We sell training equipment to schools and pilot-licence courses from a catalogue. Teachers want a folding four-rotor drone that students can fly, take apart and trace faults on.

1. Size: 800 mm class, measured between motors across the diagonal.
2. Payload: 3.5 kg. Our payloads hang from two cross rails 240 mm apart, each held by two M4 screws 64 mm apart. Leave 150 mm of free height below the mounting faces when it stands on the ground.
3. Endurance: 75 minutes of hover without payload, at no more than 285 W.
4. Supply: 22.2 V, six lithium cells in series. The schools' chargers end in an XT60 plug. It must charge with the battery in place and everything switched off.
5. Mass ready to fly, without payload: under 4 kg.
6. Storage: it folds by hand, with nothing taken off, into a locker space of 450 x 450 x 400 mm.
7. Teaching: students remove an arm, a motor or its electronics with hex keys and small spanners, without soldering. Parts that break in a crash can be ordered singly.
8. Landing: it takes a 3 g landing with full payload, and doesn't mark a sports-hall floor.
9. Environment: outdoors in dry weather, 0 to 40 °C.
10. Safety: one switch on the outside cuts the drives.
11. Volume and cost: 100 a year. Build cost under €1,800, with tooling spread over the first 300 aircraft.
12. Means: we have lathes, machining centres, a router, a laser cutter, a press brake, plastic printers, a soldering line and an assembly bench. Regular suppliers do moulding, casting, extrusion, stamping, circuit boards, composites, rubber, springs, heat treatment and coatings.

# The design

**Energy first**

The hover target sizes most of the aircraft. 285 W for 1.25 h is 356 Wh. I use nine tenths of the pack, so I need 396 Wh; at 22.2 V, 18 Ah gives 400 Wh. That is eighteen 21700 cells, six in series and three in parallel, in two layers: 74 x 204 x 44 mm and 1.42 kg. I estimate the whole aircraft at 3.4 kg, or 6.9 kg loaded.

Large slow rotors need the least power. On an 800 mm diagonal, neighbouring rotor axes are at least 564 mm apart, so 430 mm propellers leave 134 mm between tips. Each carries 8.3 N in hover. Momentum theory then gives 41 W per rotor, 163 W in all, so propeller, motor and controller together must reach 57 %. With 330 mm propellers the ideal power is 213 W and they would need 75 %, which I don't expect to get.

For the 17 x 7.5 inch propeller I estimate 33 N at 6,000 rpm and 0.69 N m. Four give 132 N against 68 N of loaded weight. A motor of 340 rpm/V makes 0.028 N m per ampere, so the peak takes 24.6 A before losses; whether the limit of 25 A covers those too has to be tested. At 6,000 rpm its back EMF is 17.6 V, which leaves 4.6 V to drive the current. Loaded hover takes 0.69 x 16.9/33 = 0.35 N m, under the motor's 0.45 N m rating. A gearbox would allow a smaller motor, but adds wear and noise, so the propeller sits directly on a flat outrunner.

**Four arms that must pass each other**

Each arm leaves a chamfered corner at 36 degrees from the cross axis and folds 126 degrees, until it lies along the body. From pivot to rotor is 266 mm and the body is 264 mm long, so the two arms on a side overlap. Plug-in arms would avoid that, but they'd be loose parts in a classroom. Instead I lean the pivots by 12 degrees. The folded front rotor mounts rise 48 mm and the rear ones drop 48 mm. The front motors stand upright and the rear ones hang inverted, so motors and blades lie on the outer sides of the crossing. The blades fold back along the arms.

I take 35 N of thrust per arm, which puts 9.3 N m on the pivot. A latch with 0.1 mm of play over 20 mm would let the rotor move 1.3 mm, so the lock must remove play. A tongue turns in a fork on a ground 4 mm shoulder screw. A hand-turned sleeve on an M20 x 1.5 thread then draws a taper over the fork and closes it on the tongue. Root, socket and the sleeve's core are 7075 aluminium; the winged grip is printed. Bronze shims and disc springs give the fold some drag, which should hold a folded arm.

The arm is a 16 x 14 mm carbon tube. At the socket it sees 35 N x 234 mm over 166 mm³, about 49 MPa.

**Carrying load past a printed body**

At 100 a year, moulds for the body, canopy, lid, mounts and leg sockets would weigh on the cost aim. These parts are sintered in PA12, and a school can order any one of them. Nylon creeps under a clamped screw, so it doesn't carry the arms. Each hinge root is screwed through the wall, on metal spacers, to an aluminium corner block. The root's moment of 9.8 N m puts about 190 N on each of two screws. The blocks stand between a floor and a deck of 2 mm phenolic laminate. Carbon sheet would be stiffer, but it costs more, and it conducts under the boards.

The battery hangs through a large opening in the floor, which leaves narrow strips beside it. The battery tray's 40 mm walls therefore act as girders from the legs to the corners. For a 3 g landing I allow 105 N on each skid, 61 mm outboard of the leg's top. That is 6.4 N m in the 5 mm aluminium beam that joins the legs; beside its window 22 mm of width remains, at 70 MPa. Foam sleeves on the skids are to protect the floor.

The blades are moulded, in two hands. There are 800 a year plus spares, and they need a thin, repeatable section. Hubs, bells and motor bases are cut from bar, and all tubes from stock.

**Power at the motor, plugs at the root**

Four controllers in the body would send three thick phase leads through each hinge. I put each controller in its motor's mount instead, with a finned heat sink. Only two supply wires and a signal lead then pass the fold, coiled in the tube for slack. An XT30 plug needs 11.0 mm, and the lined hinge bores are 11.2 mm, so a controller draws out with its harness. The motor's three leads end in bullet plugs.

The distribution board lies on one side of the battery and the flight controller on the other. The main compass goes at the foot of the right leg, away from the heavy currents. The charge socket is wired to the battery's side of the electronic switch. A rocker in the rear wall works that switch, and the battery plug under the belly is the full isolator.

With two wires, a broken switch lead would have to leave the drives on, so that it can't stop them in flight, and a student who trusts the switch could be cut. So the rocker is a changeover switch with three wires: one contact is closed when it is off, the other when it is on. If the power board finds neither closed, a wire is broken, and it leaves the drives on only while the flight controller reports flight. The switch's plug has five poles, so that it isn't interchangeable with the arms' three-pole signal plugs.

**Assembly and repair**

Corner blocks, tray, landing gear and boards go on the floor plate first. The body slips over them, and the hinge roots bolt it down. Finished arms are pinned on and plugged in, then come deck, canopy, battery, lid and propellers. To change an arm, students unplug the battery, take off lid, canopy and deck, pull the arm's two plugs, unscrew the sleeve and take out one shoulder screw. Tube and socket are bonded, so they are one spare, as are stator and motor base.

**Check against the brief**

The model that follows still lacks two changes asked for below, the larger propellers and a way to detect a shorted transistor. Both hold up its release, the propellers unless a hover test shows 285 W, and so do the costing and the tests of the switch and the current limit.

- Diagonal: met, 800 mm.
- Payload: lift to be tested. On a nearly empty pack I expect some 26 N per rotor, 1.5 times the loaded weight. The rail pattern is met: M4 studs at 240 x 64 mm.
- Free height: met over the 64 mm between the rails' screws, with 179 mm under the mounting faces and about 165 mm under the battery's leads. Farther out hang the battery plug, the legs and two whip aerials, the longer one to 109 mm above ground, and a wider payload has to clear them. The buyer has yet to say how wide payloads are; the aerials may have to move.
- Endurance and 285 W: both missed at the 14 A that the supply is laid out for, which is 311 W and 69 minutes. At 285 W it would be 76 minutes. The propellers must grow to save 26 W; their size, the motors' load and the folded room have to be worked out. Every 100 g of extra mass costs about 3 minutes.
- Supply and charging: met, with six cells and an XT60 socket that bypasses the switch.
- Mass: 3.4 kg by estimate, to be weighed.
- Folded size: met, about 360 x 330 x 320 mm. Each lock takes many turns, which is slow; I accept that for a joint without play.
- Repair without soldering: met, with controller and harness as one unit. Single spares: met for blades and unbonded printed parts; the bonded parts are supplied together. That stays open until the buyer answers; if it's refused, those joints must come apart.
- Landing: met for the beam, at 70 MPa, or 140 MPa on one skid, against a yield of 240 MPa; the printed sockets are to be tested. Foam covers the skids except at the tees, 2.75 mm off the floor; whether these touch at 3 g, or the foam leaves marks, needs a trial.
- Environment: to be tested at 0 °C, where the cells give less, and at 40 °C, where the clamped nylon collars creep faster. Full throttle draws 100 A, and the battery plug is rated for 60 A lasting, so it is for short bursts. The flight controller ends them after 3 s and allows the next a minute later. It brings the total down to 60 A, and the motors' average down to their rated 0.45 N m, which leaves 86 N of thrust for 68 N of loaded weight. At 25 A a motor loses up to 115 W, which warms its 30 g of copper by some 10 K a second, or 30 K in a burst. Whether plug and motors stand that has to be tested, and long loaded climbs get slower. The motors are open to dust; their bearings' shields are still to be settled.
- Switch: met while its lead and transistors are whole. With any one wire broken it still cuts the drives on the ground, as long as the flight controller tells ground from flight. That has to be tested before release, also with the aircraft held down at full throttle. A shorted transistor would leave the drives on; how the power board detects one must be worked out. The battery plug isolates the drives in any case.
- Cost: not costed; this must be done before release, blade moulds included. Printed nylon, laminate plates, stock tubes and one mount for all four corners serve it.

design.py (build123d, millimetres) builds the pieces and their assembly, and ends with product, the parts list, where each made piece names the folder of its shop programs. Its other words: bodies: what moves as one, the first standing still; joins: how the copies of a body hold; joints: a tree, each at 0 in the pose drawn; stops: copies that meet at the end of a range; cables: drawn only; order: each copy with the way it comes from, and how far; show: about six seconds of the product at work; limbs: a latch, tab or flap that bends as part of its piece; carries: the load of its use; yearly: how many are made in a year; spec: the ratings, loads, sizes and flows of such a product; drives: what moves each axis; tools: tool points with their payload; balances: it walks, flies, swims or balances. Part 1 of 3:

FILE: design.py
"""Folding training quadcopter, 800 mm: two upright and two inverted rotors on carbon arms."""
import functools
import math

from build123d import *


# ---- Layout. Fuselage heights count from the arms' axis; the front is -y.
ARM_Z = 210                                    # arms' axis over the floor
ARM_ANGLE, ARM_LENGTH = 36, 280                # from the cross axis; corner face to rotor axis
CORNERS = [(-1, -1), (1, -1), (-1, 1), (1, 1)]
CORNER_NAMES = ["front left", "front right", "rear left", "rear right"]
ROTOR_ANGLES = [-50, 50, 28, -36]
WING_ANGLES = [27, -10, 32, -5]                # wings of the shut lock sleeves, from level
M2_5_CLEAR, M3_CLEAR, M4_CLEAR = 2.9, 3.4, 4.5
M3_SUNK_HEAD = 6.72                            # ISO 10642
INSERT_L, INSERT_DEPTH = 4, 6.5                # heat-set inserts and their holes
SPACER_D, SPACER_BORE, SPACER_SEAT = 5, 3.2, 5.2       # metal spacers take the screws' clamp wherever it would cross nylon

# ---- Body
HALF_W, HALF_L, END_HALF, WALL = 68.5, 132, 47, 2.2
SIDE_HALF = HALF_L - (HALF_W - END_HALF) / math.tan(math.radians(ARM_ANGLE))
ROOT_X, ROOT_Y = (HALF_W + END_HALF) / 2, (HALF_L + SIDE_HALF) / 2
BELLY_Z, SEAM_Z, TOP_Z = -19.5, 19, 30
PRINT_PLAY = 0.3
BOSS_R, BOSS_H = 3.6, 8
CANOPY_SCREWS = [(s * x, y) for s in (-1, 1) for x, y in ((24.5, -126.6), (63.4, -5), (63.4, 59.5))]
PORT_Z, PORT_W, PORT_H, PORT_RECESS, PORT_SCREWS = -4.5, 36, 16, 1, 25     # XT60E panel socket
PORT_BODY_W, PORT_BODY_H, PORT_BODY_L, PORT_FLANGE = 16, 8.4, 11, 2
SWITCH_BODY, SWITCH_FLANGE, SWITCH_TABS = (19, 12.7, 11), (21, 15, 2), (14.8, 4.8, 17.1)      # main switch in the rear wall

# ---- Canopy and lid
TOP_HALF, REAR_HALF, REAR_SIDE_Y, CANOPY_WALL = 58.5, 39.5, 98.5, 2
CANOPY_SEAT, CANOPY_BORE, CANOPY_ROOM = 21, 5.4, 25
CANOPY_CLEAR = 3.2                             # wide for M2.5: it takes up the shrinkage of two long printed pieces
NOTCH_HALF, NOTCH_R, NOTCH_Y, CREASE_HALF, CREASE_H = 16.5, 8, -123.8, 2.5, 1
VENT_X, VENT_W, VENT_L, VENT_Y, VENT_PITCH, VENTS = 63.4, 6, 4.2, 17, 8.5, 10
CHEVRON_Y, CHEVRON_PITCH, CHEVRONS, CHEVRON_W, CHEVRON_RISE = -21, 9.3, 7, 3, 3.5
LID_HALF, LID_NOSE, LID_NOSE_HALF, LID_SIDE_Y = 55.7, -122.4, 38.5, -94
LID_Z, TONGUE_H, TONGUE_W, TONGUE_Y = 27.4, 1.2, 1.8, -82      # the lid slides out rearward
RIB_W, RIB_H, BAND_Y, RIB_INNER, RIB_FRONT, RIB_REAR = 2, 0.8, 24, (18, 27), (47, -106), (46.5, 113)
HATCH_HALF, HATCH_NOSE, HATCH_TAIL = 53.5, (39, -110), (31, 129.5)
DETENT_Y, DETENT_W, DETENT_H, DETENT_TOP = -119, 20, 1.8, 0.8      # the lid's nose springs over it
DETENT_HOLD, DETENT_LEAD = 60, 25              # slopes of its two faces: about 12 N to open, 3 N to shut

# ---- Inner frame
PLATE_T, FRAME_HALF = 2, 17
BLOCK_W, BLOCK_T, BLOCK_SCREWS, BLOCK_THREAD, BLOCK_DRILL = 33, 7, 26.6, 7, 9
ROOT_GAP, FLOOR_Z = WALL + PRINT_PLAY, -FRAME_HALF - PLATE_T       # flange to block, on spacers; the floor's underside
STANDOFFS, STANDOFF_AF = [(sx * 62, sy * 92) for sx, sy in CORNERS], 5.5
DECK_OPENING, DECK_R = [(52, 84), (41, 105)], 4
STUDS, STUD_D, STUD_H = [(sx * 32, sy * 120) for sx, sy in CORNERS], 11, 12      # payload points

# ---- Battery and its tray, which hangs through the floor and is the girder between the legs and the corners
PACK_W, PACK_L, PACK_H, PACK_R = 74, 204, 44, 4        # two layers of nine 21700 cells, with the protection board at the rear end
PACK_PAD_T, PACK_PAD_W, PACK_PAD_L = 2, 44, 176
TRAY_WALL, TRAY_SEAT, TRAY_TOP, TRAY_LEAD = 1.5, -25, 14, 0.8
TRAY_W, TRAY_L, TRAY_Z = PACK_W + 2 * (PRINT_PLAY + TRAY_WALL), PACK_L + 2 * (PRINT_PLAY + TRAY_WALL), TRAY_SEAT - TRAY_WALL
TRAY_LUGS, TRAY_LUG_W = [(sx * 44, sy * y) for sx, sy in CORNERS for y in (60, 99)], 8
TRAY_VENTS, TRAY_VENT = [(sx * 29, sy * 46) for sx, sy in CORNERS], (12, 42)
PACK_LEADS, PACK_WINDOW = (-21, 96), (24, 12)          # the pack's plug drops through to the belly
STRAP_Y, STRAP_W, STRAP_T, STRAP_LAP, STRAP_NOTCH = 80, 20, 2, 55, (3, 23)

# ---- Arm hinge. Its pieces have z along the arm, x toward the side it folds to, y along the pivot.
HINGE_LEAN = 12                                # front arms fold over the rear ones
FLANGE_D, FLANGE_T, FLANGE_HOLES = 35, 3, (13, 26)
PILOT_D, PILOT_L, CABLE_BORE = 14, 9, 11.5     # the arm's plugs pass through socket and root; an XT30 needs 11
BARREL_D, SEAT_Z, SEAT_TIP_D, ROOT_L = 22, 20, 20.6, 32
GUSSET_T, GUSSET_FOOT, GUSSET_Z, ROOT_FILLET = 3, 17, 13, 3
PIVOT_X, PIVOT_Z, PIVOT_D, LUG_X, LUG_HALF = 9, 14, 4, 13.5, 10
PIVOT_HEAD, PIVOT_SHOULDER, PIVOT_THREAD, PIVOT_PLAY = (6, 3), 20, 7, 0.03       # ground shoulder screw in reamed holes
PIVOT_SPRING = (8, 4.2, 1.65)                  # four nested disc springs, 1.8 high when free: they close the fork on the shims, whose drag holds a folded arm
FORK_GAP, FORK_BACK, FORK_Z = 14, -6.5, 4
FORK_PLAY = 0.03                               # the shims are bonded in a gauge this much narrower than the fork, so that the glue takes up the scatter of tongue and strip
SHIM_T, SHIM_INSET = 0.3, 0.3                  # bronze over both faces of the tongue, so that it bears in the whole fork
TONGUE_T, EYE_R, TONGUE_HEEL, EYE_END, EYE_BLANK = 13.2, 4, 18, 19, 30
LOCK_THREAD, LOCK_PITCH = 20, 1.5
SOCKET_Z, SOCKET_END = ROOT_L + 0.3, 46
GROOVE_Z, GROOVE_W, GROOVE_D, O_RING = SOCKET_Z + 1.5, 2, 17.7, (17.5, 1.5)
SPIGOT_D, SPIGOT_L = 13.8, 30
KEY_PIN_D, KEY_PIN_L, KEY_PIN_Z = 2, 3, SOCKET_END + 3         # clocks the tube on its spigot
LINER_BORE, LINER_SLIT, ROOT_LINER, SOCKET_LINER = 11.2, 0.5, (-10, 15), (11, 66)      # start and length of the slit sleeving round the leads; it is thin, so that the plugs pass it when an arm comes off
SLEEVE_D, SLEEVE_Z, SLEEVE_END, SLEEVE_THREAD_Z = 28, SEAT_Z + 1, 47, GROOVE_Z + GROOVE_W + 1      # 1 mm of draw is left for the taper
CORE_D, CORE_END, CORE_PLAY = 24.8, SOCKET_END, 0.2    # the sleeve's metal core has its taper and thread
WING_R, WING_T, WING_Z, WING_L = 24, 3.6, 22, 23
SLEEVE_PAD_W, SLEEVE_PAD_L, SLEEVE_PAD_H = 6, 15, 0.4
FOLD, UNLOCK_TURNS = 126, 9.5

# ---- Tubes
TUBE_D, TUBE_BORE, SKID_D, SKID_BORE = 16, 14, 14, 12

# ---- Motor mount. The origin is where the arm's and the rotor's axes meet; x points outward, z to the motor.
MOUNT_TOP, MOUNT_BOTTOM, MOUNT_HALF, MOUNT_OUT, MOUNT_IN, MOUNT_NECK, MOUNT_R = 7, -8, 25, 24, -21, (-33, 10), 4.5
COVER_T, COVER_X = 1.4, -23
COLLAR_D, COLLAR_END, COLLAR_START, TUBE_END = 21, -57, -24, -29
RIDGE_W, RIDGE_TOP, RIDGE_END, RIDGE_SLIT = 8, 13.4, -33, 1
COLLAR_SCREWS, COLLAR_POCKET, COLLAR_NUT_SINK = [(10.6, x) for x in (-51, -39)], 5.3, 1      # across the slit, as (z, x)
KEY_W, KEY_L, KEY_PLAY = 3, 4, 0.1             # a key in the collar stands in a slot of the tube
ARM_TUBE_L = ARM_LENGTH + TUBE_END - SOCKET_END
ESC_L, ESC_W, ESC_T, ESC_CORNER, ESC_ROOM_TOP, ESC_LEDGE = 42, 46, 1.6, (12.4, 11.4), 3.5, 1.3
ESC_PAD, ESC_PAD_T, ESC_PAD_SQUEEZE = (38, 32), 2, 0.4         # the pad presses the board against its ledges
ESC_Z = MOUNT_BOTTOM + ESC_PAD_T - ESC_PAD_SQUEEZE
MOUNT_WAY, WAY_Z, WAY_NECK = 12, -0.5, (11, 7)                 # the arm's plugs pass
GRIP_X, GRIP_T, GRIP_SQUEEZE = -27.5, 4, 0.5                   # a slit rubber plug takes the pull off the solder pads
GRIP_HOLES, GRIP_PINCH, GRIP_SLIT = [(-1.9, -0.9), (1.9, -0.9), (0, 2.1)], 0.2, 0.5
POWER_WIRE, PACK_WIRE, SIGNAL_WIRE = 3, 4.4, 1.6               # 16 and 12 AWG silicone; twisted signal leads
PHASE_WIRE, THIN_WIRE = 2, 1.2                                 # 16 AWG in thin PTFE; aerial and switch leads
SHAFT_RELIEF, MOTOR_PILOT, M3_WASHER = (9, 1), (16.7, 13.7, 1.2), (7, 3.2, 0.5)
BULLET_D, BULLET_PIN, BULLET_L, BULLET_SLEEVE, BULLET_CUP = 4.3, 3.5, 7.5, 5.2, 4      # the motor's sleeved plugs go in from outside
BULLET_LEG, BULLET_LEG_Z, BULLET_LEG_HOLE = 2, 1.5, 2.2        # each socket lies in a slot of its own, with a leg through the board
PHASE_X, PHASE_Z, PHASE_ROWS, BAY_W = 15.2, ESC_Z + ESC_T + BULLET_D / 2, (-7, 0, 7), 21
PHASE_LEGS = [(PHASE_X + BULLET_LEG_Z, y) for y in PHASE_ROWS]
SINK_L, SINK_W, SINK_T, SINK_R, SINK_SCREWS = 40, 38, 2, 4, (33, 31)
FINS, FIN_T, FIN_PITCH, FIN_L, FIN_H = 4, 1.5, 5, 22, 8
ESC_SUPPLY_PADS, ESC_SIGNAL_PAD = [(-17.8, -3), (-17.8, 3)], (-13.4, 0)

# ---- Motor, a 5010 outrunner with 24 slots and 28 poles
MOTOR_D, MOTOR_PCD = 57, 25
FOOT_D, BASE_RIM, BASE_TOP, STATOR_PLAY = 38, 11.2, 12.4, 0.04
BASE_WINDOW_R, BASE_WINDOW_W, BASE_WINDOW_ARC, BASE_NOTCH = 20.5, 11, 28, 19
STATOR_D, STATOR_BORE, STATOR_Z, STATOR_H, STATOR_YOKE, SLOTS, COIL_OVER = 50, 17, 16, 10, 28, 24, 2.5
BEARING_BORE, BEARING_D, BEARING_W, BEARING_RACE, BEARING_Z = 5, 13, 4, 7.6, (9, 25)      # 695
BEARING_SEAT, JOURNAL = BEARING_D - 0.005, BEARING_BORE - 0.006      # K6 and g5: the shaft slides in, and the bell draws off
TUBE_TOP, STATOR_SHOULDER, BASE_BORE = BEARING_Z[1] + BEARING_W, 20, 11
RING_BORE, RING_Z, RING_TOP = 54.4, 13, 28.5
POLES, MAGNET_BORE, MAGNET_Z, MAGNET_H = 28, 50.8, 15.5, 11
BELL_RIM, BELL_TOP, BELL_FLAT, BELL_ROOF, BELL_BORE = 35.5, 36.5, 24, 34, 51.4
BELL_BOSS_D, BELL_BOSS_Z, BELL_WINDOWS, BELL_WINDOW_W = 21, 29.6, 24, 5
SHAFT_SEAT, SHAFT_PRESS, SHAFT_HEAD, SHAFT_HEAD_H, SHAFT_END = 6, 0.03, 7.5, 2, 7.2
CLIP_GROOVE, CLIP_T, CLIP_ROOM, END_PLAY = 3.2, 0.6, 17, 0.1                   # DIN 6799 3.2
CLIP_TOP, JOURNAL_END, BELL_NOSE_D = BEARING_Z[0] - END_PLAY, TUBE_TOP + 0.3, 7.4

# ---- Propeller, 17 x 7.5 inch: 33 N of thrust at 6000 rpm and 0.69 N m; one size for all four rotors
BLADE_PIVOT, HUB_W, HUB_FLOOR, HUB_SCREWS = 18, 17, 5, 13
BLADE_ROOT_R, BLADE_ROOT_T, BLADE_NOSE, BUSH_D, BUSH_BORE, WASHER_D, WASHER_T = 8, 4.5, 17, 5, 3.1, 16, 0.5
BLADE_SPRING, BLADE_SPRING_FREE = (14, 5.3, 0.3), 1.3          # curved spring washer: 40 N give some 40 N mm of drag, which keeps a folded blade in place
BLADE_SPRING_GAP, BLADE_SPRING_BITE = 0.7, 0.2                 # its room, and how far its crown is drawn into the PTFE washer
HUB_GAP = BLADE_ROOT_T + 2 * WASHER_T + BLADE_SPRING_GAP
CHEEK_L, CHEEK_T, EAR_R, WAIST_W, WAIST_R = 19.5, 3, 8, 8, 2.5
CLAMP_T, CLAMP_Z = 3, BELL_TOP + HUB_FLOOR + HUB_GAP
BLADE_Z = CLAMP_Z - WASHER_T - BLADE_ROOT_T / 2
BLADE_LAND, BLADE_CAMBER = 0.8, 0.035
# radius, leading edge, trailing edge, pitch angle, thickness, rise
BLADE_SHANK = [(22, 6, -6, 0, 3, -0.4), (28, 7.9, -8.3, 4, 3.1, -0.4), (35, 10.3, -13, 11, 3.2, -0.2), (44, 12.3, -20, 18, 3.2, 0), (53, 13.3, -26, 22.5, 3.2, 0)]
BLADE_SPAN = [BLADE_SHANK[-1], (82, 14, -24, 18, 3, 0), (113, 13, -20.5, 14.5, 2.6, 0), (144, 11, -17, 12, 2.2, 0), (176, 8.5, -13.5, 10, 1.9, 0), (208, 5.8, -10, 8.5, 1.6, 0)]
BLADE_TIP = [BLADE_SPAN[-1], (212, 4.5, -10.7, 8.5, 1.5, 0.5), (215, -1, -12.5, 8.5, 1.3, 1.7)]
BLADE_FOLD = 91

# ---- Landing gear
SKID_X, SKID_L, LEG_SPLAY = 106, 250, 20
FOAM_D, FOAM_L, FOAM_GROOVES, FOAM_FIRST, FOAM_PITCH, FOAM_GROOVE = 25, 106, 5, 15, 19, (3, 2)
SKID_Z = FOAM_D / 2
TEE_D, TEE_L, TEE_COLLAR_D, TEE_H, TEE_SEAT, TEE_SCREW = 19.5, 48, 22, 31, 9, (13.5, 15)
SLIT, CLAMP_PLAY, PINCH_W = 1.2, 0.05, 11
NUT_TRAP, NUT_SINK = 5.8, 1.5                  # across flats and depth; it holds the nut while the screw is turned
BEAM_L, BEAM_W, BEAM_T, BEAM_WINDOW = 124, 40, 5, (52, 18)     # joins the two legs under the battery, and takes their splay
BEAM_Z, LEG_WINDOW, LEG_WAY, WINDOW_R = TRAY_SEAT - BEAM_T, (12, 18), 9.5, 4
LEG_SPAN = (ARM_Z + BEAM_Z - SKID_Z) / math.cos(math.radians(LEG_SPLAY))       # skid's axis to the beam
LEG_X = SKID_X - LEG_SPAN * math.sin(math.radians(LEG_SPLAY))
LEG_BASE, LEG_BASE_T, LEG_SCREWS = (34, 40), 7, (24, 30)       # leg socket
LEG_COLLAR_D, LEG_SEAT, LEG_COLLAR_L, LEG_PINCH = 23, 8, 40, (13.5, 33)
LEG_L = LEG_SPAN - TEE_SEAT - LEG_SEAT

# ---- Boards and radios
PACK_VOLTS, PEAK_AMPS = 22.2, 25               # six cells; one motor
BOARD_X, BOARD_W, BOARD_T, POST_H, POST_D = 52.5, 26, 1.6, 8, 7
BOARD_Z = -FRAME_HALF + POST_H
POWER_Y, POWER_L, POWER_HOLES = 6, 124, [(x, y) for x in (-9, 9) for y in (-31, 31)]
ARM_SOCKETS = [(-sx * 6.4, sy * 57) for sx, sy in CORNERS]
PACK_SOCKET, PACK_OPENING = (0, 31), (10, 18)          # it hangs through the floor, and its plug is gripped under the belly
CHARGE_SOCKET, SENSE_SOCKET, SWITCH_SOCKET = (-6, -4), (0, -31), (0, 49.7)
ARM_LEGS, ARM_LEG_HOLE, CHARGE_LEG_HOLE, PACK_LEG_HOLE = [(x, y - math.copysign(2.2, y)) for x, y in ARM_SOCKETS], 2.1, 1.8, 4.5      # the sockets' solder legs
PILOT_L_BOARD, PILOT_HOLES = 100, [(x, y) for x in (-9, 9) for y in (-30, 30)]
PILOT_SOCKETS, COMPASS_SOCKET = [(x, y) for y in (-46, -38, 38, 46) for x in (-6.5, 6.5)], (0, -30)
RECEIVER, RECEIVER_AT = (13, 20, 5), (57, 66)
TELEMETRY, TELEMETRY_AT = (17, 32, 6), (56, -72)
CONTROL_AERIAL, CONTROL_AERIAL_AT = 55, (51, 88)
TELEMETRY_AERIAL, TELEMETRY_AERIAL_AT = 82, (BOARD_X, 42)
AERIAL_FOOT, AERIAL_D, AERIAL_STUD, AERIAL_NUT = (9, 10), 4, (6, 7), (10, 3)
GNSS, GNSS_AT = (36, 21, 7.5), (0, 117.5)
COMPASS_D, COMPASS_L, COMPASS_TAB = 13.9, 30, (1, 8, 1.5)      # at the foot of the right leg, 130 mm from the battery and the motor leads

ON_FLOOR = (Align.CENTER, Align.CENTER, Align.MIN)
SIDES = (-1, 1)


def sin(a):
    return math.sin(math.radians(a))


def cos(a):
    return math.cos(math.radians(a))


def grid(size):
    """The four corners of a rectangle about the origin."""
    return [(sx * size[0] / 2, sy * size[1] / 2) for sx, sy in CORNERS]


def circle_of(radius, count, start=0):
    return [(radius * cos(start + 360 * k / count), radius * sin(start + 360 * k / count)) for k in range(count)]


def both_sides(half):
    """A whole outline from the points of its +x half."""
    return [*half, *((-x, y) for x, y in reversed(half))]


def outline(points, plane=Plane.XY, radius=0):
    """A polygon, drawn anticlockwise, with rounded corners."""
    turn = sum(a[0] * b[1] - a[1] * b[0] for a, b in zip(points, [*points[1:], points[0]]))
    with BuildSketch(plane, mode=Mode.PRIVATE) as sketch:
        Polygon(*(points if turn > 0 else points[::-1]), align=None)
        if radius:
            fillet(sketch.vertices(), radius)
    return sketch.sketch


def prism(points, low, high, mode=Mode.ADD, plane=Plane.XY, radius=0):
    extrude(outline(points, plane.offset(low), radius), high - low, mode=mode)


def turned(points, mode=Mode.ADD):
    """Revolves a profile of (radius, z) about z."""
    revolve(outline(points, Plane.XZ), Axis.Z, mode=mode)


def rods(places, d, low, high, mode=Mode.ADD, plane=Plane.XY):
    with Locations(*(plane.location * Pos(x, y, low) for x, y in places)):
        Cylinder(d / 2, high - low, align=ON_FLOOR, mode=mode)


def bores(places, d, low, high, plane=Plane.XY):
    rods(places, d, low, high, Mode.SUBTRACT, plane)


def block(x, y, z, mode=Mode.ADD):
    """A box between the pairs of limits."""
    with Locations((x[0], y[0], z[0])):
        Box(x[1] - x[0], y[1] - y[0], z[1] - z[0], align=(Align.MIN,) * 3, mode=mode)


def windows(places, size, radius, low, high):
    """Cuts openings with round corners."""
    with BuildSketch(Plane.XY.offset(low), mode=Mode.PRIVATE) as sketch:
        with Locations(*places):
            RectangleRounded(*size, radius)
    extrude(sketch.sketch, high - low, mode=Mode.SUBTRACT)


def about(size):
    return -size / 2, size / 2


AXIS = [(0, 0)]
ALONG_X, ALONG_Y = Plane.YZ, Plane.ZX          # sketch axes (y, z) and (z, x)


def octagon(inset=0):
    """The fuselage's plan, or a line inside it."""
    return both_sides([(END_HALF - inset * math.tan(math.radians(45 - ARM_ANGLE / 2)), inset - HALF_L),
                       (HALF_W - inset, inset * math.tan(math.radians(ARM_ANGLE / 2)) - SIDE_HALF),
                       (HALF_W - inset, SIDE_HALF - inset * math.tan(math.radians(ARM_ANGLE / 2))),
                       (END_HALF - inset * math.tan(math.radians(45 - ARM_ANGLE / 2)), HALF_L - inset)])


def arm_plane(sx, sy):
    """On a corner face: x along the arm, z up."""
    return Plane((sx * ROOT_X, sy * ROOT_Y, 0), x_dir=(sx * cos(ARM_ANGLE), sy * sin(ARM_ANGLE), 0), z_dir=(0, 0, 1))


def hinge_plane(sx, sy):
    """On a corner face: z along the arm, x toward the middle of the fuselage, rising in front and falling behind."""
    arm = arm_plane(sx, sy)
    fold = Vector(sx * sin(ARM_ANGLE), -sy * cos(ARM_ANGLE), 0) * cos(HINGE_LEAN) + Vector(0, 0, -sy * sin(HINGE_LEAN))
    return Plane(arm.origin, x_dir=fold, z_dir=arm.x_dir)


def block_place(sx, sy):
    """A corner block lies behind its corner face; the left ones are turned back to front."""
    return arm_plane(sx, sy).location * Pos(-ROOT_GAP - BLOCK_T / 2, 0, 0) * Rot(0, 0, 180 * (sx < 0))


BLOCK_HOLES = [(y * cos(HINGE_LEAN) - z * sin(HINGE_LEAN), y * sin(HINGE_LEAN) + z * cos(HINGE_LEAN)) for y, z in grid(FLANGE_HOLES)]
FRAME_SCREWS = [tuple((block_place(*c) * Pos(0, s * BLOCK_SCREWS / 2, 0)).position)[:2] for c in CORNERS for s in SIDES] + STANDOFFS
LEG_PLACES = [(s * LEG_X, 0) for s in SIDES]
LEG_HOLES, BEAM_HOLES = ([(sx * (LEG_X + side * LEG_SCREWS[0] / 2), sy * LEG_SCREWS[1] / 2) for sx in SIDES for sy in SIDES] for side in SIDES)      # inner and outer
POWER_POSTS = [(x - BOARD_X, y + POWER_Y) for x, y in POWER_HOLES]
PILOT_POSTS = [(x + BOARD_X, y) for x, y in PILOT_HOLES]
AERIALS = [CONTROL_AERIAL_AT, TELEMETRY_AERIAL_AT]
FLOOR_HOLES = {M3_CLEAR: FRAME_SCREWS + BEAM_HOLES + TRAY_LUGS + POWER_POSTS + PILOT_POSTS, M4_CLEAR: STUDS}
MOTOR_SCREWS = circle_of(MOTOR_PCD / 2, 4, 45)
PORT_HOLES = [(PORT_Z, s * PORT_SCREWS / 2) for s in SIDES]


# ======== Fuselage ========

def make_body():
    """The eight-sided wall. It slips over the frame, and the four hinge flanges hold it on their spacers."""
    with BuildPart() as part:
        prism(octagon(), BELLY_Z, SEAM_Z)
        chamfer(part.edges().group_by(Axis.Z)[-1], 0.5)
        prism(octagon(WALL), BELLY_Z, SEAM_Z, Mode.SUBTRACT)
        chamfer(part.faces().sort_by(Axis.Z)[0].inner_wires()[0].edges(), 0.5)
        rods(CANOPY_SCREWS, 2 * BOSS_R, SEAM_Z - BOSS_H, SEAM_Z)
        bores(CANOPY_SCREWS, 3.5, SEAM_Z - INSERT_DEPTH, SEAM_Z)
        for corner in CORNERS:
            bores(AXIS, PILOT_D + PRINT_PLAY, -WALL, 0, hinge_plane(*corner))
            bores(grid(FLANGE_HOLES), SPACER_SEAT, -WALL, 0, hinge_plane(*corner))
        seat = PORT_RECESS - HALF_L
        block(about(PORT_W + 4), (WALL - HALF_L, seat + INSERT_DEPTH), [PORT_Z + z for z in about(PORT_H)])
        block(about(PORT_W), (-HALF_L, seat), [PORT_Z + z for z in about(PORT_H)], Mode.SUBTRACT)
        block(about(PORT_BODY_W + 2 * PRINT_PLAY), (seat, seat + INSERT_DEPTH), [PORT_Z + z for z in about(PORT_BODY_H + 2 * PRINT_PLAY)], Mode.SUBTRACT)
        bores(PORT_HOLES, 3.5, seat, seat + INSERT_DEPTH, ALONG_Y)
        block(about(SWITCH_BODY[0] + 0.2), (HALF_L - WALL, HALF_L), about(SWITCH_BODY[1] + 0.2), Mode.SUBTRACT)
    return part.part


def canopy_hull(wall, top):
    """The faceted outside of the canopy, or the room behind a wall."""
    lean = (HALF_W - TOP_HALF) / (TOP_Z - SEAM_Z)
    foot = HALF_W - wall * math.hypot(1, lean)
    with BuildPart(mode=Mode.PRIVATE) as part:
        prism(octagon(wall), SEAM_Z, top)
        prism(both_sides([(foot, SEAM_Z), (foot - lean * (top - SEAM_Z), top)]), -HALF_L, HALF_L, Mode.INTERSECT, Plane.XZ)
        for s in SIDES:
            a, b, c = Vector(s * REAR_HALF, HALF_L, TOP_Z), Vector(s * TOP_HALF, REAR_SIDE_Y, TOP_Z), Vector(s * HALF_W, SIDE_HALF, SEAM_Z)
            split(bisect_by=Plane(a, z_dir=(c - a).cross(b - a) * -s).offset(-wall), keep=Keep.BOTTOM)
        if wall:
            split(bisect_by=notch_plane().offset(-wall), keep=Keep.BOTTOM)
    return part.part


def notch_plane():
    return Plane((0, NOTCH_Y, TOP_Z - 0.5), x_dir=(1, 0, 0), z_dir=(0, SEAM_Z + 1.5 - TOP_Z, NOTCH_Y + HALF_L))


def lid_outline(grow=0, tail=None):
    """The lid's plan; with a tail, the track that it slides in."""
    nose = [(LID_NOSE_HALF + grow / 2, LID_NOSE - grow), (LID_HALF + grow, LID_SIDE_Y - grow / 3)]
    if tail:
        return both_sides([*nose, (LID_HALF + grow, tail)])
    side_y = REAR_SIDE_Y + (TOP_HALF - LID_HALF - grow) * (HALF_L - REAR_SIDE_Y) / (TOP_HALF - REAR_HALF)
    return both_sides([*nose, (LID_HALF + grow, side_y), (REAR_HALF, HALF_L)])


def detent_outline(grow=0):
    """The ridge under the lid's nose in (y, z), or the pocket that it drops into."""
    foot, rise = LID_Z - PRINT_PLAY, DETENT_H + grow
    front = DETENT_Y - grow / sin(DETENT_HOLD)
    crest = front + rise / math.tan(math.radians(DETENT_HOLD))
    back = crest + DETENT_TOP + grow
    return [(front, foot), (crest, foot + rise), (back, foot + rise), (back + rise / math.tan(math.radians(DETENT_LEAD)), foot)]


def make_canopy():
    """The vented frame round the lid, with two lugs and a notch in front."""
    with BuildPart(mode=Mode.PRIVATE) as room:
        add(canopy_hull(CANOPY_WALL, CANOPY_ROOM))
        bores(CANOPY_SCREWS, 2 * BOSS_R + 1, SEAM_Z, TOP_Z)
    with BuildPart(mode=Mode.PRIVATE) as notch:
        block(about(2 * (NOTCH_HALF + NOTCH_R)), (-HALF_L, NOTCH_Y), (SEAM_Z, TOP_Z))
        bores([(s * (NOTCH_HALF + NOTCH_R), NOTCH_Y) for s in SIDES], 2 * NOTCH_R, SEAM_Z, TOP_Z)
        split(bisect_by=notch_plane(), keep=Keep.TOP)
        slope, side = math.hypot(HALF_L + NOTCH_Y, TOP_Z - SEAM_Z - 2), NOTCH_HALF + NOTCH_R
        for s in SIDES:                        # raised cheeks leave a V in the slope
            prism([(s * NOTCH_HALF, 1), (s * CREASE_HALF, -slope - 1), (s * side, -slope - 1), (s * side, 1)], 0, CREASE_H, Mode.SUBTRACT, notch_plane())
    with BuildPart() as part:
        add(canopy_hull(0, TOP_Z))
        add([room.part, notch.part], mode=Mode.SUBTRACT)
        prism(both_sides([HATCH_NOSE, (HATCH_HALF, -88), (HATCH_HALF, 96), HATCH_TAIL]), SEAM_Z, TOP_Z, Mode.SUBTRACT)
        prism(lid_outline(PRINT_PLAY, HALF_L), LID_Z - PRINT_PLAY, TOP_Z, Mode.SUBTRACT)
        block(about(2 * (LID_HALF + TONGUE_W + PRINT_PLAY)), (TONGUE_Y, HALF_L), (LID_Z - PRINT_PLAY, LID_Z + TONGUE_H + PRINT_PLAY), Mode.SUBTRACT)
        prism(detent_outline(), *about(DETENT_W), plane=ALONG_X)
        bores(CANOPY_SCREWS, CANOPY_CLEAR, SEAM_Z, TOP_Z)
        bores(CANOPY_SCREWS, CANOPY_BORE, CANOPY_SEAT, TOP_Z)
        with BuildSketch(Plane.XY.offset(SEAM_Z)):
            rows = [VENT_Y + k * VENT_PITCH for k in range(VENTS)]
            with Locations(*((s * VENT_X, y) for s in SIDES for y in rows if y != CANOPY_SCREWS[2][1])):
                Rectangle(VENT_W, VENT_L)
            with Locations(*((s * VENT_X, CHEVRON_Y - k * CHEVRON_PITCH) for s in SIDES for k in range(CHEVRONS))):
                Polygon((0, CHEVRON_RISE - CHEVRON_W), (VENT_W / 2, -CHEVRON_W), (VENT_W / 2, 0), (0, CHEVRON_RISE), (-VENT_W / 2, 0), (-VENT_W / 2, -CHEVRON_W), align=None)
        extrude(amount=TOP_Z - SEAM_Z, mode=Mode.SUBTRACT)
    return part.part


def make_lid():
    """The battery hatch, with raised ribs and a tongue along each side."""
    inset, (inner_x, inner_y) = RIB_W / 2 + 0.2, RIB_INNER
    edge, shoulder, nose_x, nose_y = LID_HALF - inset, LID_SIDE_Y + inset / 3, LID_NOSE_HALF - inset / 2, LID_NOSE + inset
    ribs = [((-nose_x, nose_y), (nose_x, nose_y))]
    for s in SIDES:
        ribs += [((-edge, s * BAND_Y), (edge, s * BAND_Y)), ((-inner_x, s * inner_y), (inner_x, s * inner_y)),
                 ((s * edge, shoulder), (s * edge, REAR_SIDE_Y + 3)), ((s * edge, shoulder), (s * nose_x, nose_y)),
                 ((s * inner_x, -inner_y), (s * RIB_FRONT[0], RIB_FRONT[1])), ((s * inner_x, inner_y), (s * RIB_REAR[0], RIB_REAR[1]))]
    with BuildPart() as part:
        prism(lid_outline(), LID_Z, TOP_Z)
        block(about(2 * (LID_HALF + TONGUE_W)), (TONGUE_Y, REAR_SIDE_Y), (LID_Z, LID_Z + TONGUE_H))
        with BuildSketch(Plane.XY.offset(TOP_Z)):
            for a, b in ribs:
                with Locations(((a[0] + b[0]) / 2, (a[1] + b[1]) / 2)):
                    SlotCenterToCenter(math.dist(a, b), RIB_W, rotation=math.degrees(math.atan2(b[1] - a[1], b[0] - a[0])))
        extrude(amount=RIB_H)
        prism(detent_outline(PRINT_PLAY), *about(DETENT_W + 2), Mode.SUBTRACT, ALONG_X)
    return part.part


def make_floor_plate():
    """Open for the battery tray, and notched beside it for the straps and the compass lead."""
    with BuildPart() as part:
        prism(octagon(ROOT_GAP), 0, PLATE_T, radius=2)
        windows(AXIS, (TRAY_W + 2 * PRINT_PLAY, TRAY_L + 2 * PRINT_PLAY), 2, 0, PLATE_T)
        windows([(0, s * STRAP_Y) for s in SIDES], (TRAY_W + 2 * STRAP_NOTCH[0], STRAP_NOTCH[1]), 2, 0, PLATE_T)
        windows([(TRAY_W / 2, 0)], (2 * LEG_X + LEG_WAY - TRAY_W, LEG_WAY), WINDOW_R, 0, PLATE_T)
        windows([(PACK_SOCKET[0] - BOARD_X, PACK_SOCKET[1] + POWER_Y)], PACK_OPENING, 2, 0, PLATE_T)
        bores(AERIALS, AERIAL_STUD[0] + 0.4, 0, PLATE_T)
        for d, places in FLOOR_HOLES.items():
            bores(places, d, 0, PLATE_T)
    return part.part


def make_battery_tray():
    """Guides the pack on all four sides and keeps it off boards and leads. Lugs and two saddles lie under the floor; the leg beam is the middle of its bottom."""
    with BuildPart() as part:
        prism(both_sides([(TRAY_W / 2, y) for y in about(TRAY_L)]), TRAY_Z, TRAY_TOP, radius=TRAY_WALL + PRINT_PLAY)
        block(about(BEAM_L), about(BEAM_W), (TRAY_SEAT, FLOOR_Z))
        for x, y in TRAY_LUGS:
            block(sorted((x, math.copysign(PACK_W / 2, x))), [y + v for v in about(TRAY_LUG_W)], (TRAY_Z, FLOOR_Z))
        rods(TRAY_LUGS, TRAY_LUG_W, TRAY_Z, FLOOR_Z)
        block(about(TRAY_W - 2 * TRAY_WALL), about(TRAY_L - 2 * TRAY_WALL), (TRAY_SEAT, TRAY_TOP), Mode.SUBTRACT)
        chamfer(part.faces().sort_by(Axis.Z)[-1].inner_wires()[0].edges(), TRAY_LEAD)
        block(about(BEAM_L), about(BEAM_W + 2 * PRINT_PLAY), (TRAY_Z, TRAY_SEAT), Mode.SUBTRACT)
        windows(TRAY_VENTS, TRAY_VENT, WINDOW_R, TRAY_Z, TRAY_SEAT)
        windows([PACK_LEADS], PACK_WINDOW, 2, TRAY_Z, TRAY_SEAT)
        windows(LEG_PLACES, LEG_WINDOW, WINDOW_R, TRAY_SEAT, FLOOR_Z)
        bores(BEAM_HOLES, SPACER_SEAT, TRAY_SEAT, FLOOR_Z)
        bores(TRAY_LUGS, 4, TRAY_Z, FLOOR_Z)
    return part.part


def make_deck():
    """The upper plate, open for the battery and notched round the body's bosses."""
    notch = 2 * (BOSS_R + PRINT_PLAY)
    with BuildPart() as part:
        with BuildSketch():
            add(outline(octagon(ROOT_GAP), radius=2))
            add(outline(both_sides([(x, -y) for x, y in DECK_OPENING[::-1]] + DECK_OPENING), radius=DECK_R), mode=Mode.SUBTRACT)
            for x, y in CANOPY_SCREWS:
                in_front = y < -SIDE_HALF
                with Locations((x, y - notch) if in_front else (x + math.copysign(notch, x), y)):
                    SlotCenterToCenter(2 * notch, notch, rotation=90 * in_front, mode=Mode.SUBTRACT)
        extrude(amount=PLATE_T)
        bores(FRAME_SCREWS, M3_CLEAR, 0, PLATE_T)
    return part.part


def make_corner_block():
    """Stands between floor and deck, and takes a hinge root's pilot and screws."""
    with BuildPart() as part:
        Box(BLOCK_T, BLOCK_W, 2 * FRAME_HALF)
        bores(AXIS, PILOT_D, *about(BLOCK_T), ALONG_X)
        chamfer(part.edges().filter_by(GeomType.CIRCLE), 0.4)
        bores(BLOCK_HOLES, 3, *about(BLOCK_T), ALONG_X)
        posts = [(0, s * BLOCK_SCREWS / 2) for s in SIDES]
        for d, depth in ((3, BLOCK_THREAD), (2.5, BLOCK_DRILL)):
            bores(posts, d, FRAME_HALF - depth, FRAME_HALF)
            bores(posts, d, -FRAME_HALF, depth - FRAME_HALF)
    return part.part


def make_payload_stud():
    """Tapped M4 right through: screwed to the floor above, it takes the payload's screw below."""
    with BuildPart() as part:
        Cylinder(STUD_D / 2, STUD_H, align=ON_FLOOR)
        chamfer(part.edges().group_by(Axis.Z)[0], 1)
        bores(AXIS, 4, 0, STUD_H)
    return part.part


# ======== Arm hinge ========

def root_section():
    """Barrel, pivot lug and three gussets, as a cutter leaves them."""
    with BuildSketch(Plane.XY.offset(FLANGE_T), mode=Mode.PRIVATE) as sketch:
        Circle(BARREL_D / 2)
        add(outline([(0, -LUG_HALF), (LUG_X, -LUG_HALF), (LUG_X, LUG_HALF), (0, LUG_HALF)], radius=1.5))
        Rectangle(GUSSET_T, 2 * GUSSET_FOOT)
        with Locations((-GUSSET_FOOT / 2, 0)):
            Rectangle(GUSSET_FOOT, GUSSET_T)
        fillet([v for v in sketch.vertices() if abs(math.hypot(v.X, v.Y) - BARREL_D / 2) < 1e-3 and min(abs(v.X), abs(v.Y)) > 1], ROOT_FILLET)
    return sketch.sketch


def make_hinge_root():
    """Ribbed flange and fork. The fork ends in a taper that the lock sleeve is drawn onto."""
    r, rise = BARREL_D / 2, SEAT_Z - FLANGE_T
    with BuildPart() as part:
        extrude(root_section(), rise)
        for turn in (90, 180, 270):
            side = Plane(origin=(0, 0, 0), x_dir=(cos(turn), sin(turn), 0), z_dir=(sin(turn), -cos(turn), 0))
            prism([(GUSSET_FOOT, FLANGE_T + 1), (GUSSET_FOOT + 1, FLANGE_T + 1), (GUSSET_FOOT + 1, SEAT_Z), (r, SEAT_Z), (r, GUSSET_Z)], -4.6, 4.6, Mode.SUBTRACT, side)
        turned([(0, -PILOT_L), (PILOT_D / 2 - 0.4, -PILOT_L), (PILOT_D / 2 - 0.03, 0.4 - PILOT_L), (PILOT_D / 2 - 0.03, 0), (FLANGE_D / 2, 0), (FLANGE_D / 2, FLANGE_T), (0, FLANGE_T)])
        turned([(0, SEAT_Z), (r, SEAT_Z), (SEAT_TIP_D / 2, ROOT_L), (0, ROOT_L)])
        with BuildSketch(ALONG_X.offset(FORK_BACK)):
            with Locations((0, FORK_Z + ROOT_L / 2)):
                RectangleRounded(FORK_GAP, ROOT_L, ROOT_FILLET)
        extrude(amount=FLANGE_D, mode=Mode.SUBTRACT)
        bores(AXIS, CABLE_BORE, -PILOT_L, ROOT_L)
        bores(grid(FLANGE_HOLES), 3.2, 0, FLANGE_T)
        bores([(PIVOT_Z, PIVOT_X)], PIVOT_D, *about(FLANGE_D), ALONG_Y)
    return part.part


def tongue_outline():
    """The tongue's plan in (z, x): a heel that stops on the fork's back, and an eye round the pivot."""
    slant = math.degrees(math.atan2(FORK_BACK - PIVOT_X, TONGUE_HEEL - PIVOT_Z) - math.acos(EYE_R / math.hypot(FORK_BACK - PIVOT_X, TONGUE_HEEL - PIVOT_Z)))
    with BuildSketch(mode=Mode.PRIVATE) as sketch:
        add(outline([(SOCKET_Z, FORK_BACK), (SOCKET_Z, PIVOT_X + EYE_R), (PIVOT_Z, PIVOT_X + EYE_R), (PIVOT_Z + EYE_R * cos(slant), PIVOT_X + EYE_R * sin(slant)), (TONGUE_HEEL, FORK_BACK)]))
        with Locations((PIVOT_Z, PIVOT_X)):
            Circle(EYE_R)
    return sketch.sketch


SPIGOT_END = SOCKET_END + SPIGOT_L


def make_hinge_socket():
    """Tongue, lock thread with an O-ring groove, and a spigot that is bonded into the arm tube."""
    r, way = LOCK_THREAD / 2, CABLE_BORE / 2
    with BuildPart() as part:
        extrude(ALONG_Y.offset(-TONGUE_T / 2) * tongue_outline(), TONGUE_T)
        turned([(r, EYE_END), (EYE_BLANK / 2, EYE_END), (EYE_BLANK / 2, SOCKET_Z), (r, SOCKET_Z)], Mode.SUBTRACT)
        turned([(0, SOCKET_Z), (r, SOCKET_Z), (r, GROOVE_Z), (GROOVE_D / 2, GROOVE_Z), (GROOVE_D / 2, GROOVE_Z + GROOVE_W), (r, GROOVE_Z + GROOVE_W), (r, SOCKET_END - 1),
                (r - 1, SOCKET_END), (SPIGOT_D / 2, SOCKET_END), (SPIGOT_D / 2, SPIGOT_END - 0.5), (SPIGOT_D / 2 - 0.5, SPIGOT_END), (0, SPIGOT_END)])
        bores(AXIS, CABLE_BORE, 0, SPIGOT_END)
        bores([(PIVOT_Z, PIVOT_X)], PIVOT_D, *about(TONGUE_T), ALONG_Y)
        bores([(0, KEY_PIN_Z)], KEY_PIN_D, way - 1, r, ALONG_X)
    return part.part


def core_bore():
    """Lead-in, taper and the O-ring's track, from the mouth to the thread, in (radius, z)."""
    taper, track = (BARREL_D - SEAT_TIP_D) / 2 / (ROOT_L - SEAT_Z), LOCK_THREAD / 2 + 0.1
    mouth = BARREL_D / 2 - taper * (SLEEVE_Z + 0.3 - SEAT_Z)
    return [(mouth + 0.3, SLEEVE_Z), (mouth, SLEEVE_Z + 0.3), (SEAT_TIP_D / 2, ROOT_L), (track, SOCKET_Z + 1), (track, SLEEVE_THREAD_Z)]


def make_sleeve_core():
    """The nut that locks the hinge: its tapered mouth closes the fork on the tongue."""
    with BuildPart() as part:
        turned([*core_bore(), (LOCK_THREAD / 2, SLEEVE_THREAD_Z), (LOCK_THREAD / 2, CORE_END), (CORE_D / 2, CORE_END), (CORE_D / 2, SLEEVE_Z)])
    return part.part


def make_lock_sleeve():
    """The winged grip, bonded over the core as far as its lip."""
    r, seat = SLEEVE_D / 2, (CORE_D + CORE_PLAY) / 2
    with BuildPart() as part:
        rods(AXIS, SLEEVE_D + 2 * SLEEVE_PAD_H, *(WING_Z + WING_L / 2 + z for z in about(SLEEVE_PAD_L)))
        block(about(SLEEVE_PAD_W), about(2 * SLEEVE_D), (SLEEVE_Z, SLEEVE_END), Mode.INTERSECT)
        with BuildSketch(Plane.XY.offset(WING_Z)):
            RectangleRounded(2 * WING_R, WING_T, 1)
        extrude(amount=WING_L)
        turned([(0, SLEEVE_Z), (r - 0.4, SLEEVE_Z), (r, SLEEVE_Z + 0.4), (r, SLEEVE_END - 0.6), (r - 0.6, SLEEVE_END), (0, SLEEVE_END)])
        turned([(0, SLEEVE_Z), (seat + 0.3, SLEEVE_Z), (seat, SLEEVE_Z + 0.3), (seat, CORE_END), (0, CORE_END)], Mode.SUBTRACT)
        bores(AXIS, LOCK_THREAD + 2 * PRINT_PLAY, CORE_END, SLEEVE_END)
    return part.part


def make_ring(outside, bore, height):
    with BuildPart() as part:
        with BuildSketch():
            Circle(outside / 2)
            Circle(bore / 2, mode=Mode.SUBTRACT)
        extrude(amount=height)
    return part.part


def make_liner(length):
    """Its slit lies away from the pivot, which the leads are drawn toward."""
    with BuildPart() as part:
        add(make_ring(CABLE_BORE - 0.06, LINER_BORE, length))
        block((-CABLE_BORE, 0), about(LINER_SLIT), (0, length), Mode.SUBTRACT)
    return part.part


def make_hinge_shim():
    """Covers a face of the tongue; drawn flat, in (z, x)."""
    face = math.sqrt(LOCK_THREAD ** 2 - TONGUE_T ** 2) / 2
    with BuildPart() as part:
        with BuildSketch():
            add(tongue_outline())
            add(outline([(EYE_END, face), (SOCKET_Z, face), (SOCKET_Z, EYE_BLANK), (EYE_END, EYE_BLANK)]), mode=Mode.SUBTRACT)
            offset(amount=-SHIM_INSET)
        extrude(amount=SHIM_T)
        bores([(PIVOT_Z, PIVOT_X)], PIVOT_D + 0.3, 0, SHIM_T)
    return part.part


def make_arm_tube():
    """Slotted for the socket's pin, and twice for the mount's key, so that one tube fits all four corners with the rotor upright."""
    with BuildPart() as part:
        add(make_ring(TUBE_D, TUBE_BORE, ARM_TUBE_L))
        block((0, TUBE_D), about(KEY_PIN_D + 0.04), (0, KEY_PIN_Z - SOCKET_END + KEY_PIN_D), Mode.SUBTRACT)
        with Locations(*(Rot(0, 0, s * (90 + HINGE_LEAN)) * Pos(TUBE_D / 2, 0, ARM_TUBE_L) for s in SIDES)):
            Box(TUBE_D / 2, KEY_W + KEY_PLAY, 2 * KEY_L + 1, mode=Mode.SUBTRACT)
    return part.part


# ======== Motor mount ========

def cross(length, width, grow=0):
    """A plan that is notched round the heat sink's four bosses."""
    x, y, u, v = length / 2 + grow, width / 2 + grow, ESC_CORNER[0] + grow, ESC_CORNER[1] + grow
    return both_sides([(u, -y), (u, -v), (x, -v), (x, v), (u, v), (u, y)])


def nut_trap(u, v, size=NUT_TRAP):
    return [(u + a, v + b) for a, b in circle_of(size / math.sqrt(3), 6, 30)]


def mount_box():
    """The outside of mount and cover, with a bay for the motor's plugs."""
    plan = [(MOUNT_NECK[0], -MOUNT_NECK[1]), (MOUNT_IN, -MOUNT_HALF), (MOUNT_OUT, -MOUNT_HALF), (MOUNT_OUT, MOUNT_HALF), (MOUNT_IN, MOUNT_HALF), MOUNT_NECK]
    with BuildPart(mode=Mode.PRIVATE) as part:
        prism(plan, MOUNT_BOTTOM, MOUNT_TOP, radius=MOUNT_R)
        chamfer([*part.edges().group_by(Axis.Z)[0], *part.edges().group_by(Axis.Z)[-1]], 0.6)
        block((PHASE_X + BULLET_L, MOUNT_OUT), about(BAY_W), (MOUNT_BOTTOM, MOUNT_TOP), Mode.SUBTRACT)
    return part.part

def make_motor_mount():
    """A slit collar that is keyed and clamped on the arm tube, and a box for the speed controller under the motor's seat."""
    r, bore, floor, board_top = COLLAR_D / 2, (TUBE_D + CLAMP_PLAY) / 2, MOUNT_BOTTOM + COVER_T, ESC_Z + ESC_T
    with BuildPart() as part:
        add(mount_box())
        revolve(outline([(COLLAR_END, 0), (COLLAR_END, r - 0.5), (COLLAR_END + 0.5, r), (COLLAR_START - 4, r), (COLLAR_START + 3, r - 4), (COLLAR_START + 3, 0)]), Axis.X)
        block((COLLAR_END + 1, RIDGE_END), about(RIDGE_W), (0, RIDGE_TOP))
        revolve(outline([(COLLAR_END, 0), (COLLAR_END, bore + 0.6), (COLLAR_END + 0.6, bore), (TUBE_END, bore), (TUBE_END, 0)]), Axis.X, mode=Mode.SUBTRACT)
        prism(both_sides([(KEY_W / 2, -r + 1), (KEY_W / 2, -TUBE_BORE / 2 + 0.3)]), TUBE_END - KEY_L, TUBE_END, plane=ALONG_X)
        block((COLLAR_END, RIDGE_END), about(RIDGE_SLIT), (0, RIDGE_TOP), Mode.SUBTRACT)
        bores(COLLAR_SCREWS, M2_5_CLEAR, *about(RIDGE_W), ALONG_Y)
        bores(COLLAR_SCREWS, COLLAR_POCKET, -r, -RIDGE_W / 2, ALONG_Y)
        for hole in COLLAR_SCREWS:
            prism(nut_trap(*hole, COLLAR_POCKET), RIDGE_W / 2 - COLLAR_NUT_SINK, r, Mode.SUBTRACT, ALONG_Y)
        # The way for the leads, and the controller's room
        prism([(y, WAY_Z + z) for y, z in both_sides([(WAY_NECK[0] / 2, z) for z in about(WAY_NECK[1])])], TUBE_END, GRIP_X, Mode.SUBTRACT, ALONG_X, 1.5)
        bores([(0, WAY_Z)], MOUNT_WAY, GRIP_X, GRIP_T - ESC_L / 2, ALONG_X)
        block((COVER_X - PRINT_PLAY, MOUNT_OUT), about(2 * MOUNT_HALF), (MOUNT_BOTTOM, floor), Mode.SUBTRACT)
        block((COVER_X - PRINT_PLAY, 0), about(MOUNT_WAY), (floor, WAY_Z), Mode.SUBTRACT)
        prism(cross(ESC_L, ESC_W, PRINT_PLAY), floor, board_top, Mode.SUBTRACT)
        block(about(2 * (ESC_CORNER[0] + PRINT_PLAY)), about(ESC_W + 2 * PRINT_PLAY), (board_top, ESC_ROOM_TOP), Mode.SUBTRACT)
        block((-ESC_L / 2 - PRINT_PLAY, PHASE_X - PRINT_PLAY), about(2 * (ESC_CORNER[1] + PRINT_PLAY - ESC_LEDGE)), (board_top, ESC_ROOM_TOP), Mode.SUBTRACT)
        for y in PHASE_ROWS:
            block((0, MOUNT_OUT), [y + v for v in about(BULLET_D + 2 * PRINT_PLAY)], (floor, board_top + BULLET_D + PRINT_PLAY), Mode.SUBTRACT)
        bores(grid(SINK_SCREWS), 3.5, floor, floor + INSERT_DEPTH)
        # The motor's seat
        with Locations((0, 0, MOUNT_TOP)):
            add(make_ring(*MOTOR_PILOT))
        chamfer(part.edges().filter_by(GeomType.CIRCLE).filter_by_position(Axis.Z, MOUNT_TOP + 1, MOUNT_TOP + 2).filter_by(lambda e: abs(2 * e.radius - MOTOR_PILOT[0]) < 1e-3), 0.4)
        bores(MOTOR_SCREWS, SPACER_SEAT, ESC_ROOM_TOP, MOUNT_TOP)
        bores(AXIS, SHAFT_RELIEF[0], MOUNT_TOP - SHAFT_RELIEF[1], MOUNT_TOP)
    return part.part


def make_mount_cover():
    """Shuts the controller's room round the heat sink, whose pad lies in the window."""
    with BuildPart() as part:
        add(mount_box())
        block((COVER_X, MOUNT_OUT), about(2 * MOUNT_HALF), (MOUNT_BOTTOM, MOUNT_BOTTOM + COVER_T), Mode.INTERSECT)
        prism(cross(*ESC_PAD), MOUNT_BOTTOM, MOUNT_TOP, Mode.SUBTRACT, radius=1)
        bores(grid(SINK_SCREWS), M2_5_CLEAR, MOUNT_BOTTOM, MOUNT_TOP)
    return part.part


def make_heat_sink():
    with BuildPart() as part:
        with BuildSketch():
            RectangleRounded(SINK_L, SINK_W, SINK_R)
        extrude(amount=SINK_T)
        with Locations((0, 0, SINK_T)), GridLocations(0, FIN_PITCH, 1, FINS):
            Box(FIN_L, FIN_T, FIN_H, align=ON_FLOOR)
        bores(grid(SINK_SCREWS), M2_5_CLEAR, 0, SINK_T)
    return part.part


def make_speed_controller():
    with BuildPart() as part:
        prism(cross(ESC_L, ESC_W), 0, ESC_T, radius=1)
        bores(PHASE_LEGS, BULLET_LEG_HOLE, 0, ESC_T)
    return part.part


def make_thermal_pad():
    with BuildPart() as part:
        prism(cross(*ESC_PAD, -0.5), 0, ESC_PAD_T, radius=1)
    return part.part


def make_grip_blank():
    """Slit from the rim to each hole, so that it clips over leads that have their plugs on."""
    with BuildPart() as part:
        rods(AXIS, MOUNT_WAY + GRIP_SQUEEZE, 0, GRIP_T)
        with Locations(*(Pos(x, y) * Rot(0, 0, math.degrees(math.atan2(y, x))) for x, y in GRIP_HOLES)):
            Box(MOUNT_WAY, GRIP_SLIT, GRIP_T, align=(Align.MIN, Align.CENTER, Align.MIN), mode=Mode.SUBTRACT)
    return part.part


def make_lead_grip():
    with BuildPart() as part:
        add(make_grip_blank())
        bores(GRIP_HOLES[:2], POWER_WIRE - GRIP_PINCH, 0, GRIP_T)
        bores(GRIP_HOLES[2:], SIGNAL_WIRE - GRIP_PINCH, 0, GRIP_T)
    return part.part


# ======== Motor ========

def make_motor_base():
    """A dished foot with four cooling windows, one of them open for the leads, and the tube for stator and bearings."""
    seat, rim, tube = BEARING_SEAT / 2, MOTOR_D / 2, (STATOR_BORE - STATOR_PLAY) / 2
    with BuildPart() as part:
        turned([(CLIP_ROOM / 2, MOUNT_TOP), (FOOT_D / 2, MOUNT_TOP), (rim, BASE_RIM), (rim, BASE_TOP), (STATOR_SHOULDER / 2, BASE_TOP),
                (STATOR_SHOULDER / 2, STATOR_Z), (tube, STATOR_Z), (tube, TUBE_TOP - 0.4), (tube - 0.4, TUBE_TOP), (seat + 0.3, TUBE_TOP), (seat, TUBE_TOP - 0.3),
                (seat, BEARING_Z[1]), (BASE_BORE / 2, BEARING_Z[1]), (BASE_BORE / 2, BEARING_Z[0] + BEARING_W), (seat, BEARING_Z[0] + BEARING_W),
                (seat, BEARING_Z[0] + 0.3), (seat + 0.3, BEARING_Z[0]), (CLIP_ROOM / 2, BEARING_Z[0])])
        with BuildSketch(Plane.XY.offset(MOUNT_TOP)):
            for k in range(4):
                SlotArc(Edge.make_circle(BASE_WINDOW_R, start_angle=90 * k - BASE_WINDOW_ARC / 2, end_angle=90 * k + BASE_WINDOW_ARC / 2), BASE_WINDOW_W)
        extrude(amount=STATOR_Z - MOUNT_TOP, mode=Mode.SUBTRACT)
        block((BASE_WINDOW_R, rim), about(BASE_NOTCH), (MOUNT_TOP, BASE_TOP), Mode.SUBTRACT)
        bores(MOTOR_SCREWS, 3, MOUNT_TOP, STATOR_Z)
    return part.part


@functools.cache
def make_stator():
    """The stack of laminations."""
    with BuildPart() as part:
        with BuildSketch(Plane.XY.offset(STATOR_Z)):
            Circle(STATOR_D / 2)
            Circle(STATOR_BORE / 2, mode=Mode.SUBTRACT)
            with PolarLocations(0, SLOTS, 180 / SLOTS):
                Polygon((STATOR_YOKE / 2, -0.8), (23.6, -2.1), (23.6, -0.7), (26, -0.7), (26, 0.7), (23.6, 0.7), (23.6, 2.1), (STATOR_YOKE / 2, 0.8), align=None, mode=Mode.SUBTRACT)
        extrude(amount=STATOR_H)
    return part.part


def make_winding():
    """A coil on each tooth, and the ring of their connections underneath."""
    with BuildPart() as part:
        with BuildSketch(Plane.XY.offset(STATOR_Z - COIL_OVER)):
            with PolarLocations(0, SLOTS):
                Polygon((14.6, -1.7), (23, -2.7), (23, 2.7), (14.6, 1.7), align=None)
        extrude(amount=STATOR_H + 2 * COIL_OVER)
        turned([(13.5, STATOR_Z - 2), (17.5, STATOR_Z - 2), (17.5, STATOR_Z - 0.5), (13.5, STATOR_Z - 0.5)])
        add(make_stator(), mode=Mode.SUBTRACT)
    return part.part


def make_magnet_ring():
    """28 arc magnets in a spacing cage, as one ring."""
    with BuildPart() as part:
        with BuildSketch(Plane.XY.offset(MAGNET_Z)):
            Circle(RING_BORE / 2 - 0.03)
            Circle(MAGNET_BORE / 2, mode=Mode.SUBTRACT)
            with PolarLocations(MAGNET_BORE / 2, POLES):
                Rectangle(2, 0.8, mode=Mode.SUBTRACT)
        extrude(amount=MAGNET_H)
    return part.part


def make_flux_ring():
    with BuildPart() as part:
        turned([(RING_BORE / 2, RING_Z), (MOTOR_D / 2, RING_Z), (MOTOR_D / 2, RING_TOP - 0.3), (MOTOR_D / 2 - 0.3, RING_TOP),
                (RING_BORE / 2 + 0.3, RING_TOP), (RING_BORE / 2, RING_TOP - 0.3)])
    return part.part


def make_bell():
    """The closed top of the rotor, which is balanced with putty inside its rim; its nose bears on the upper bearing's inner ring. The posts between its windows fan the air out and are bonded into the flux ring."""
    r, spigot, low = MOTOR_D / 2, RING_BORE / 2 - 0.03, MAGNET_Z + MAGNET_H
    with BuildPart() as part:
        turned([(SHAFT_SEAT / 2, TUBE_TOP), (BELL_NOSE_D / 2, TUBE_TOP), (BELL_NOSE_D / 2, BELL_BOSS_Z), (BELL_BOSS_D / 2, BELL_BOSS_Z),
                (BELL_BOSS_D / 2, BELL_ROOF), (BELL_BORE / 2, BELL_ROOF), (BELL_BORE / 2, low), (spigot - 0.3, low), (spigot, low + 0.3),
                (spigot, RING_TOP), (r, RING_TOP), (r, BELL_RIM - 0.4), (r - 0.4, BELL_RIM), (BELL_FLAT / 2, BELL_TOP), (SHAFT_SEAT / 2 + 0.3, BELL_TOP), (SHAFT_SEAT / 2, BELL_TOP - 0.3)])
        with Locations((0, 0, low)), PolarLocations(r - 1, BELL_WINDOWS):
            Box(8, BELL_WINDOW_W, BELL_ROOF - low, align=ON_FLOOR, mode=Mode.SUBTRACT)
        bores([(s * HUB_SCREWS / 2, 0) for s in SIDES], 3, BELL_BOSS_Z, BELL_TOP)
    return part.part


def make_motor_shaft():
    """Its head centres the propeller hub; head and E-clip take the pull of an upright rotor."""
    r, seat, head, groove = JOURNAL / 2, (SHAFT_SEAT + SHAFT_PRESS) / 2, SHAFT_HEAD / 2, CLIP_TOP - CLIP_T - 0.05
    with BuildPart() as part:
        turned([(0, SHAFT_END), (r - 0.3, SHAFT_END), (r, SHAFT_END + 0.3), (r, groove), (CLIP_GROOVE / 2, groove), (CLIP_GROOVE / 2, CLIP_TOP), (r, CLIP_TOP), (r, JOURNAL_END),
                (seat - 0.2, JOURNAL_END), (seat, JOURNAL_END + 0.5), (seat, BELL_TOP), (head, BELL_TOP), (head, BELL_TOP + SHAFT_HEAD_H - 0.4), (head - 0.4, BELL_TOP + SHAFT_HEAD_H), (0, BELL_TOP + SHAFT_HEAD_H)])
    return part.part


# ======== Propeller ========

BLADE_PIVOTS = [(s * BLADE_PIVOT, 0) for s in SIDES]
HUB_HOLES = [(s * HUB_SCREWS / 2, 0) for s in SIDES]
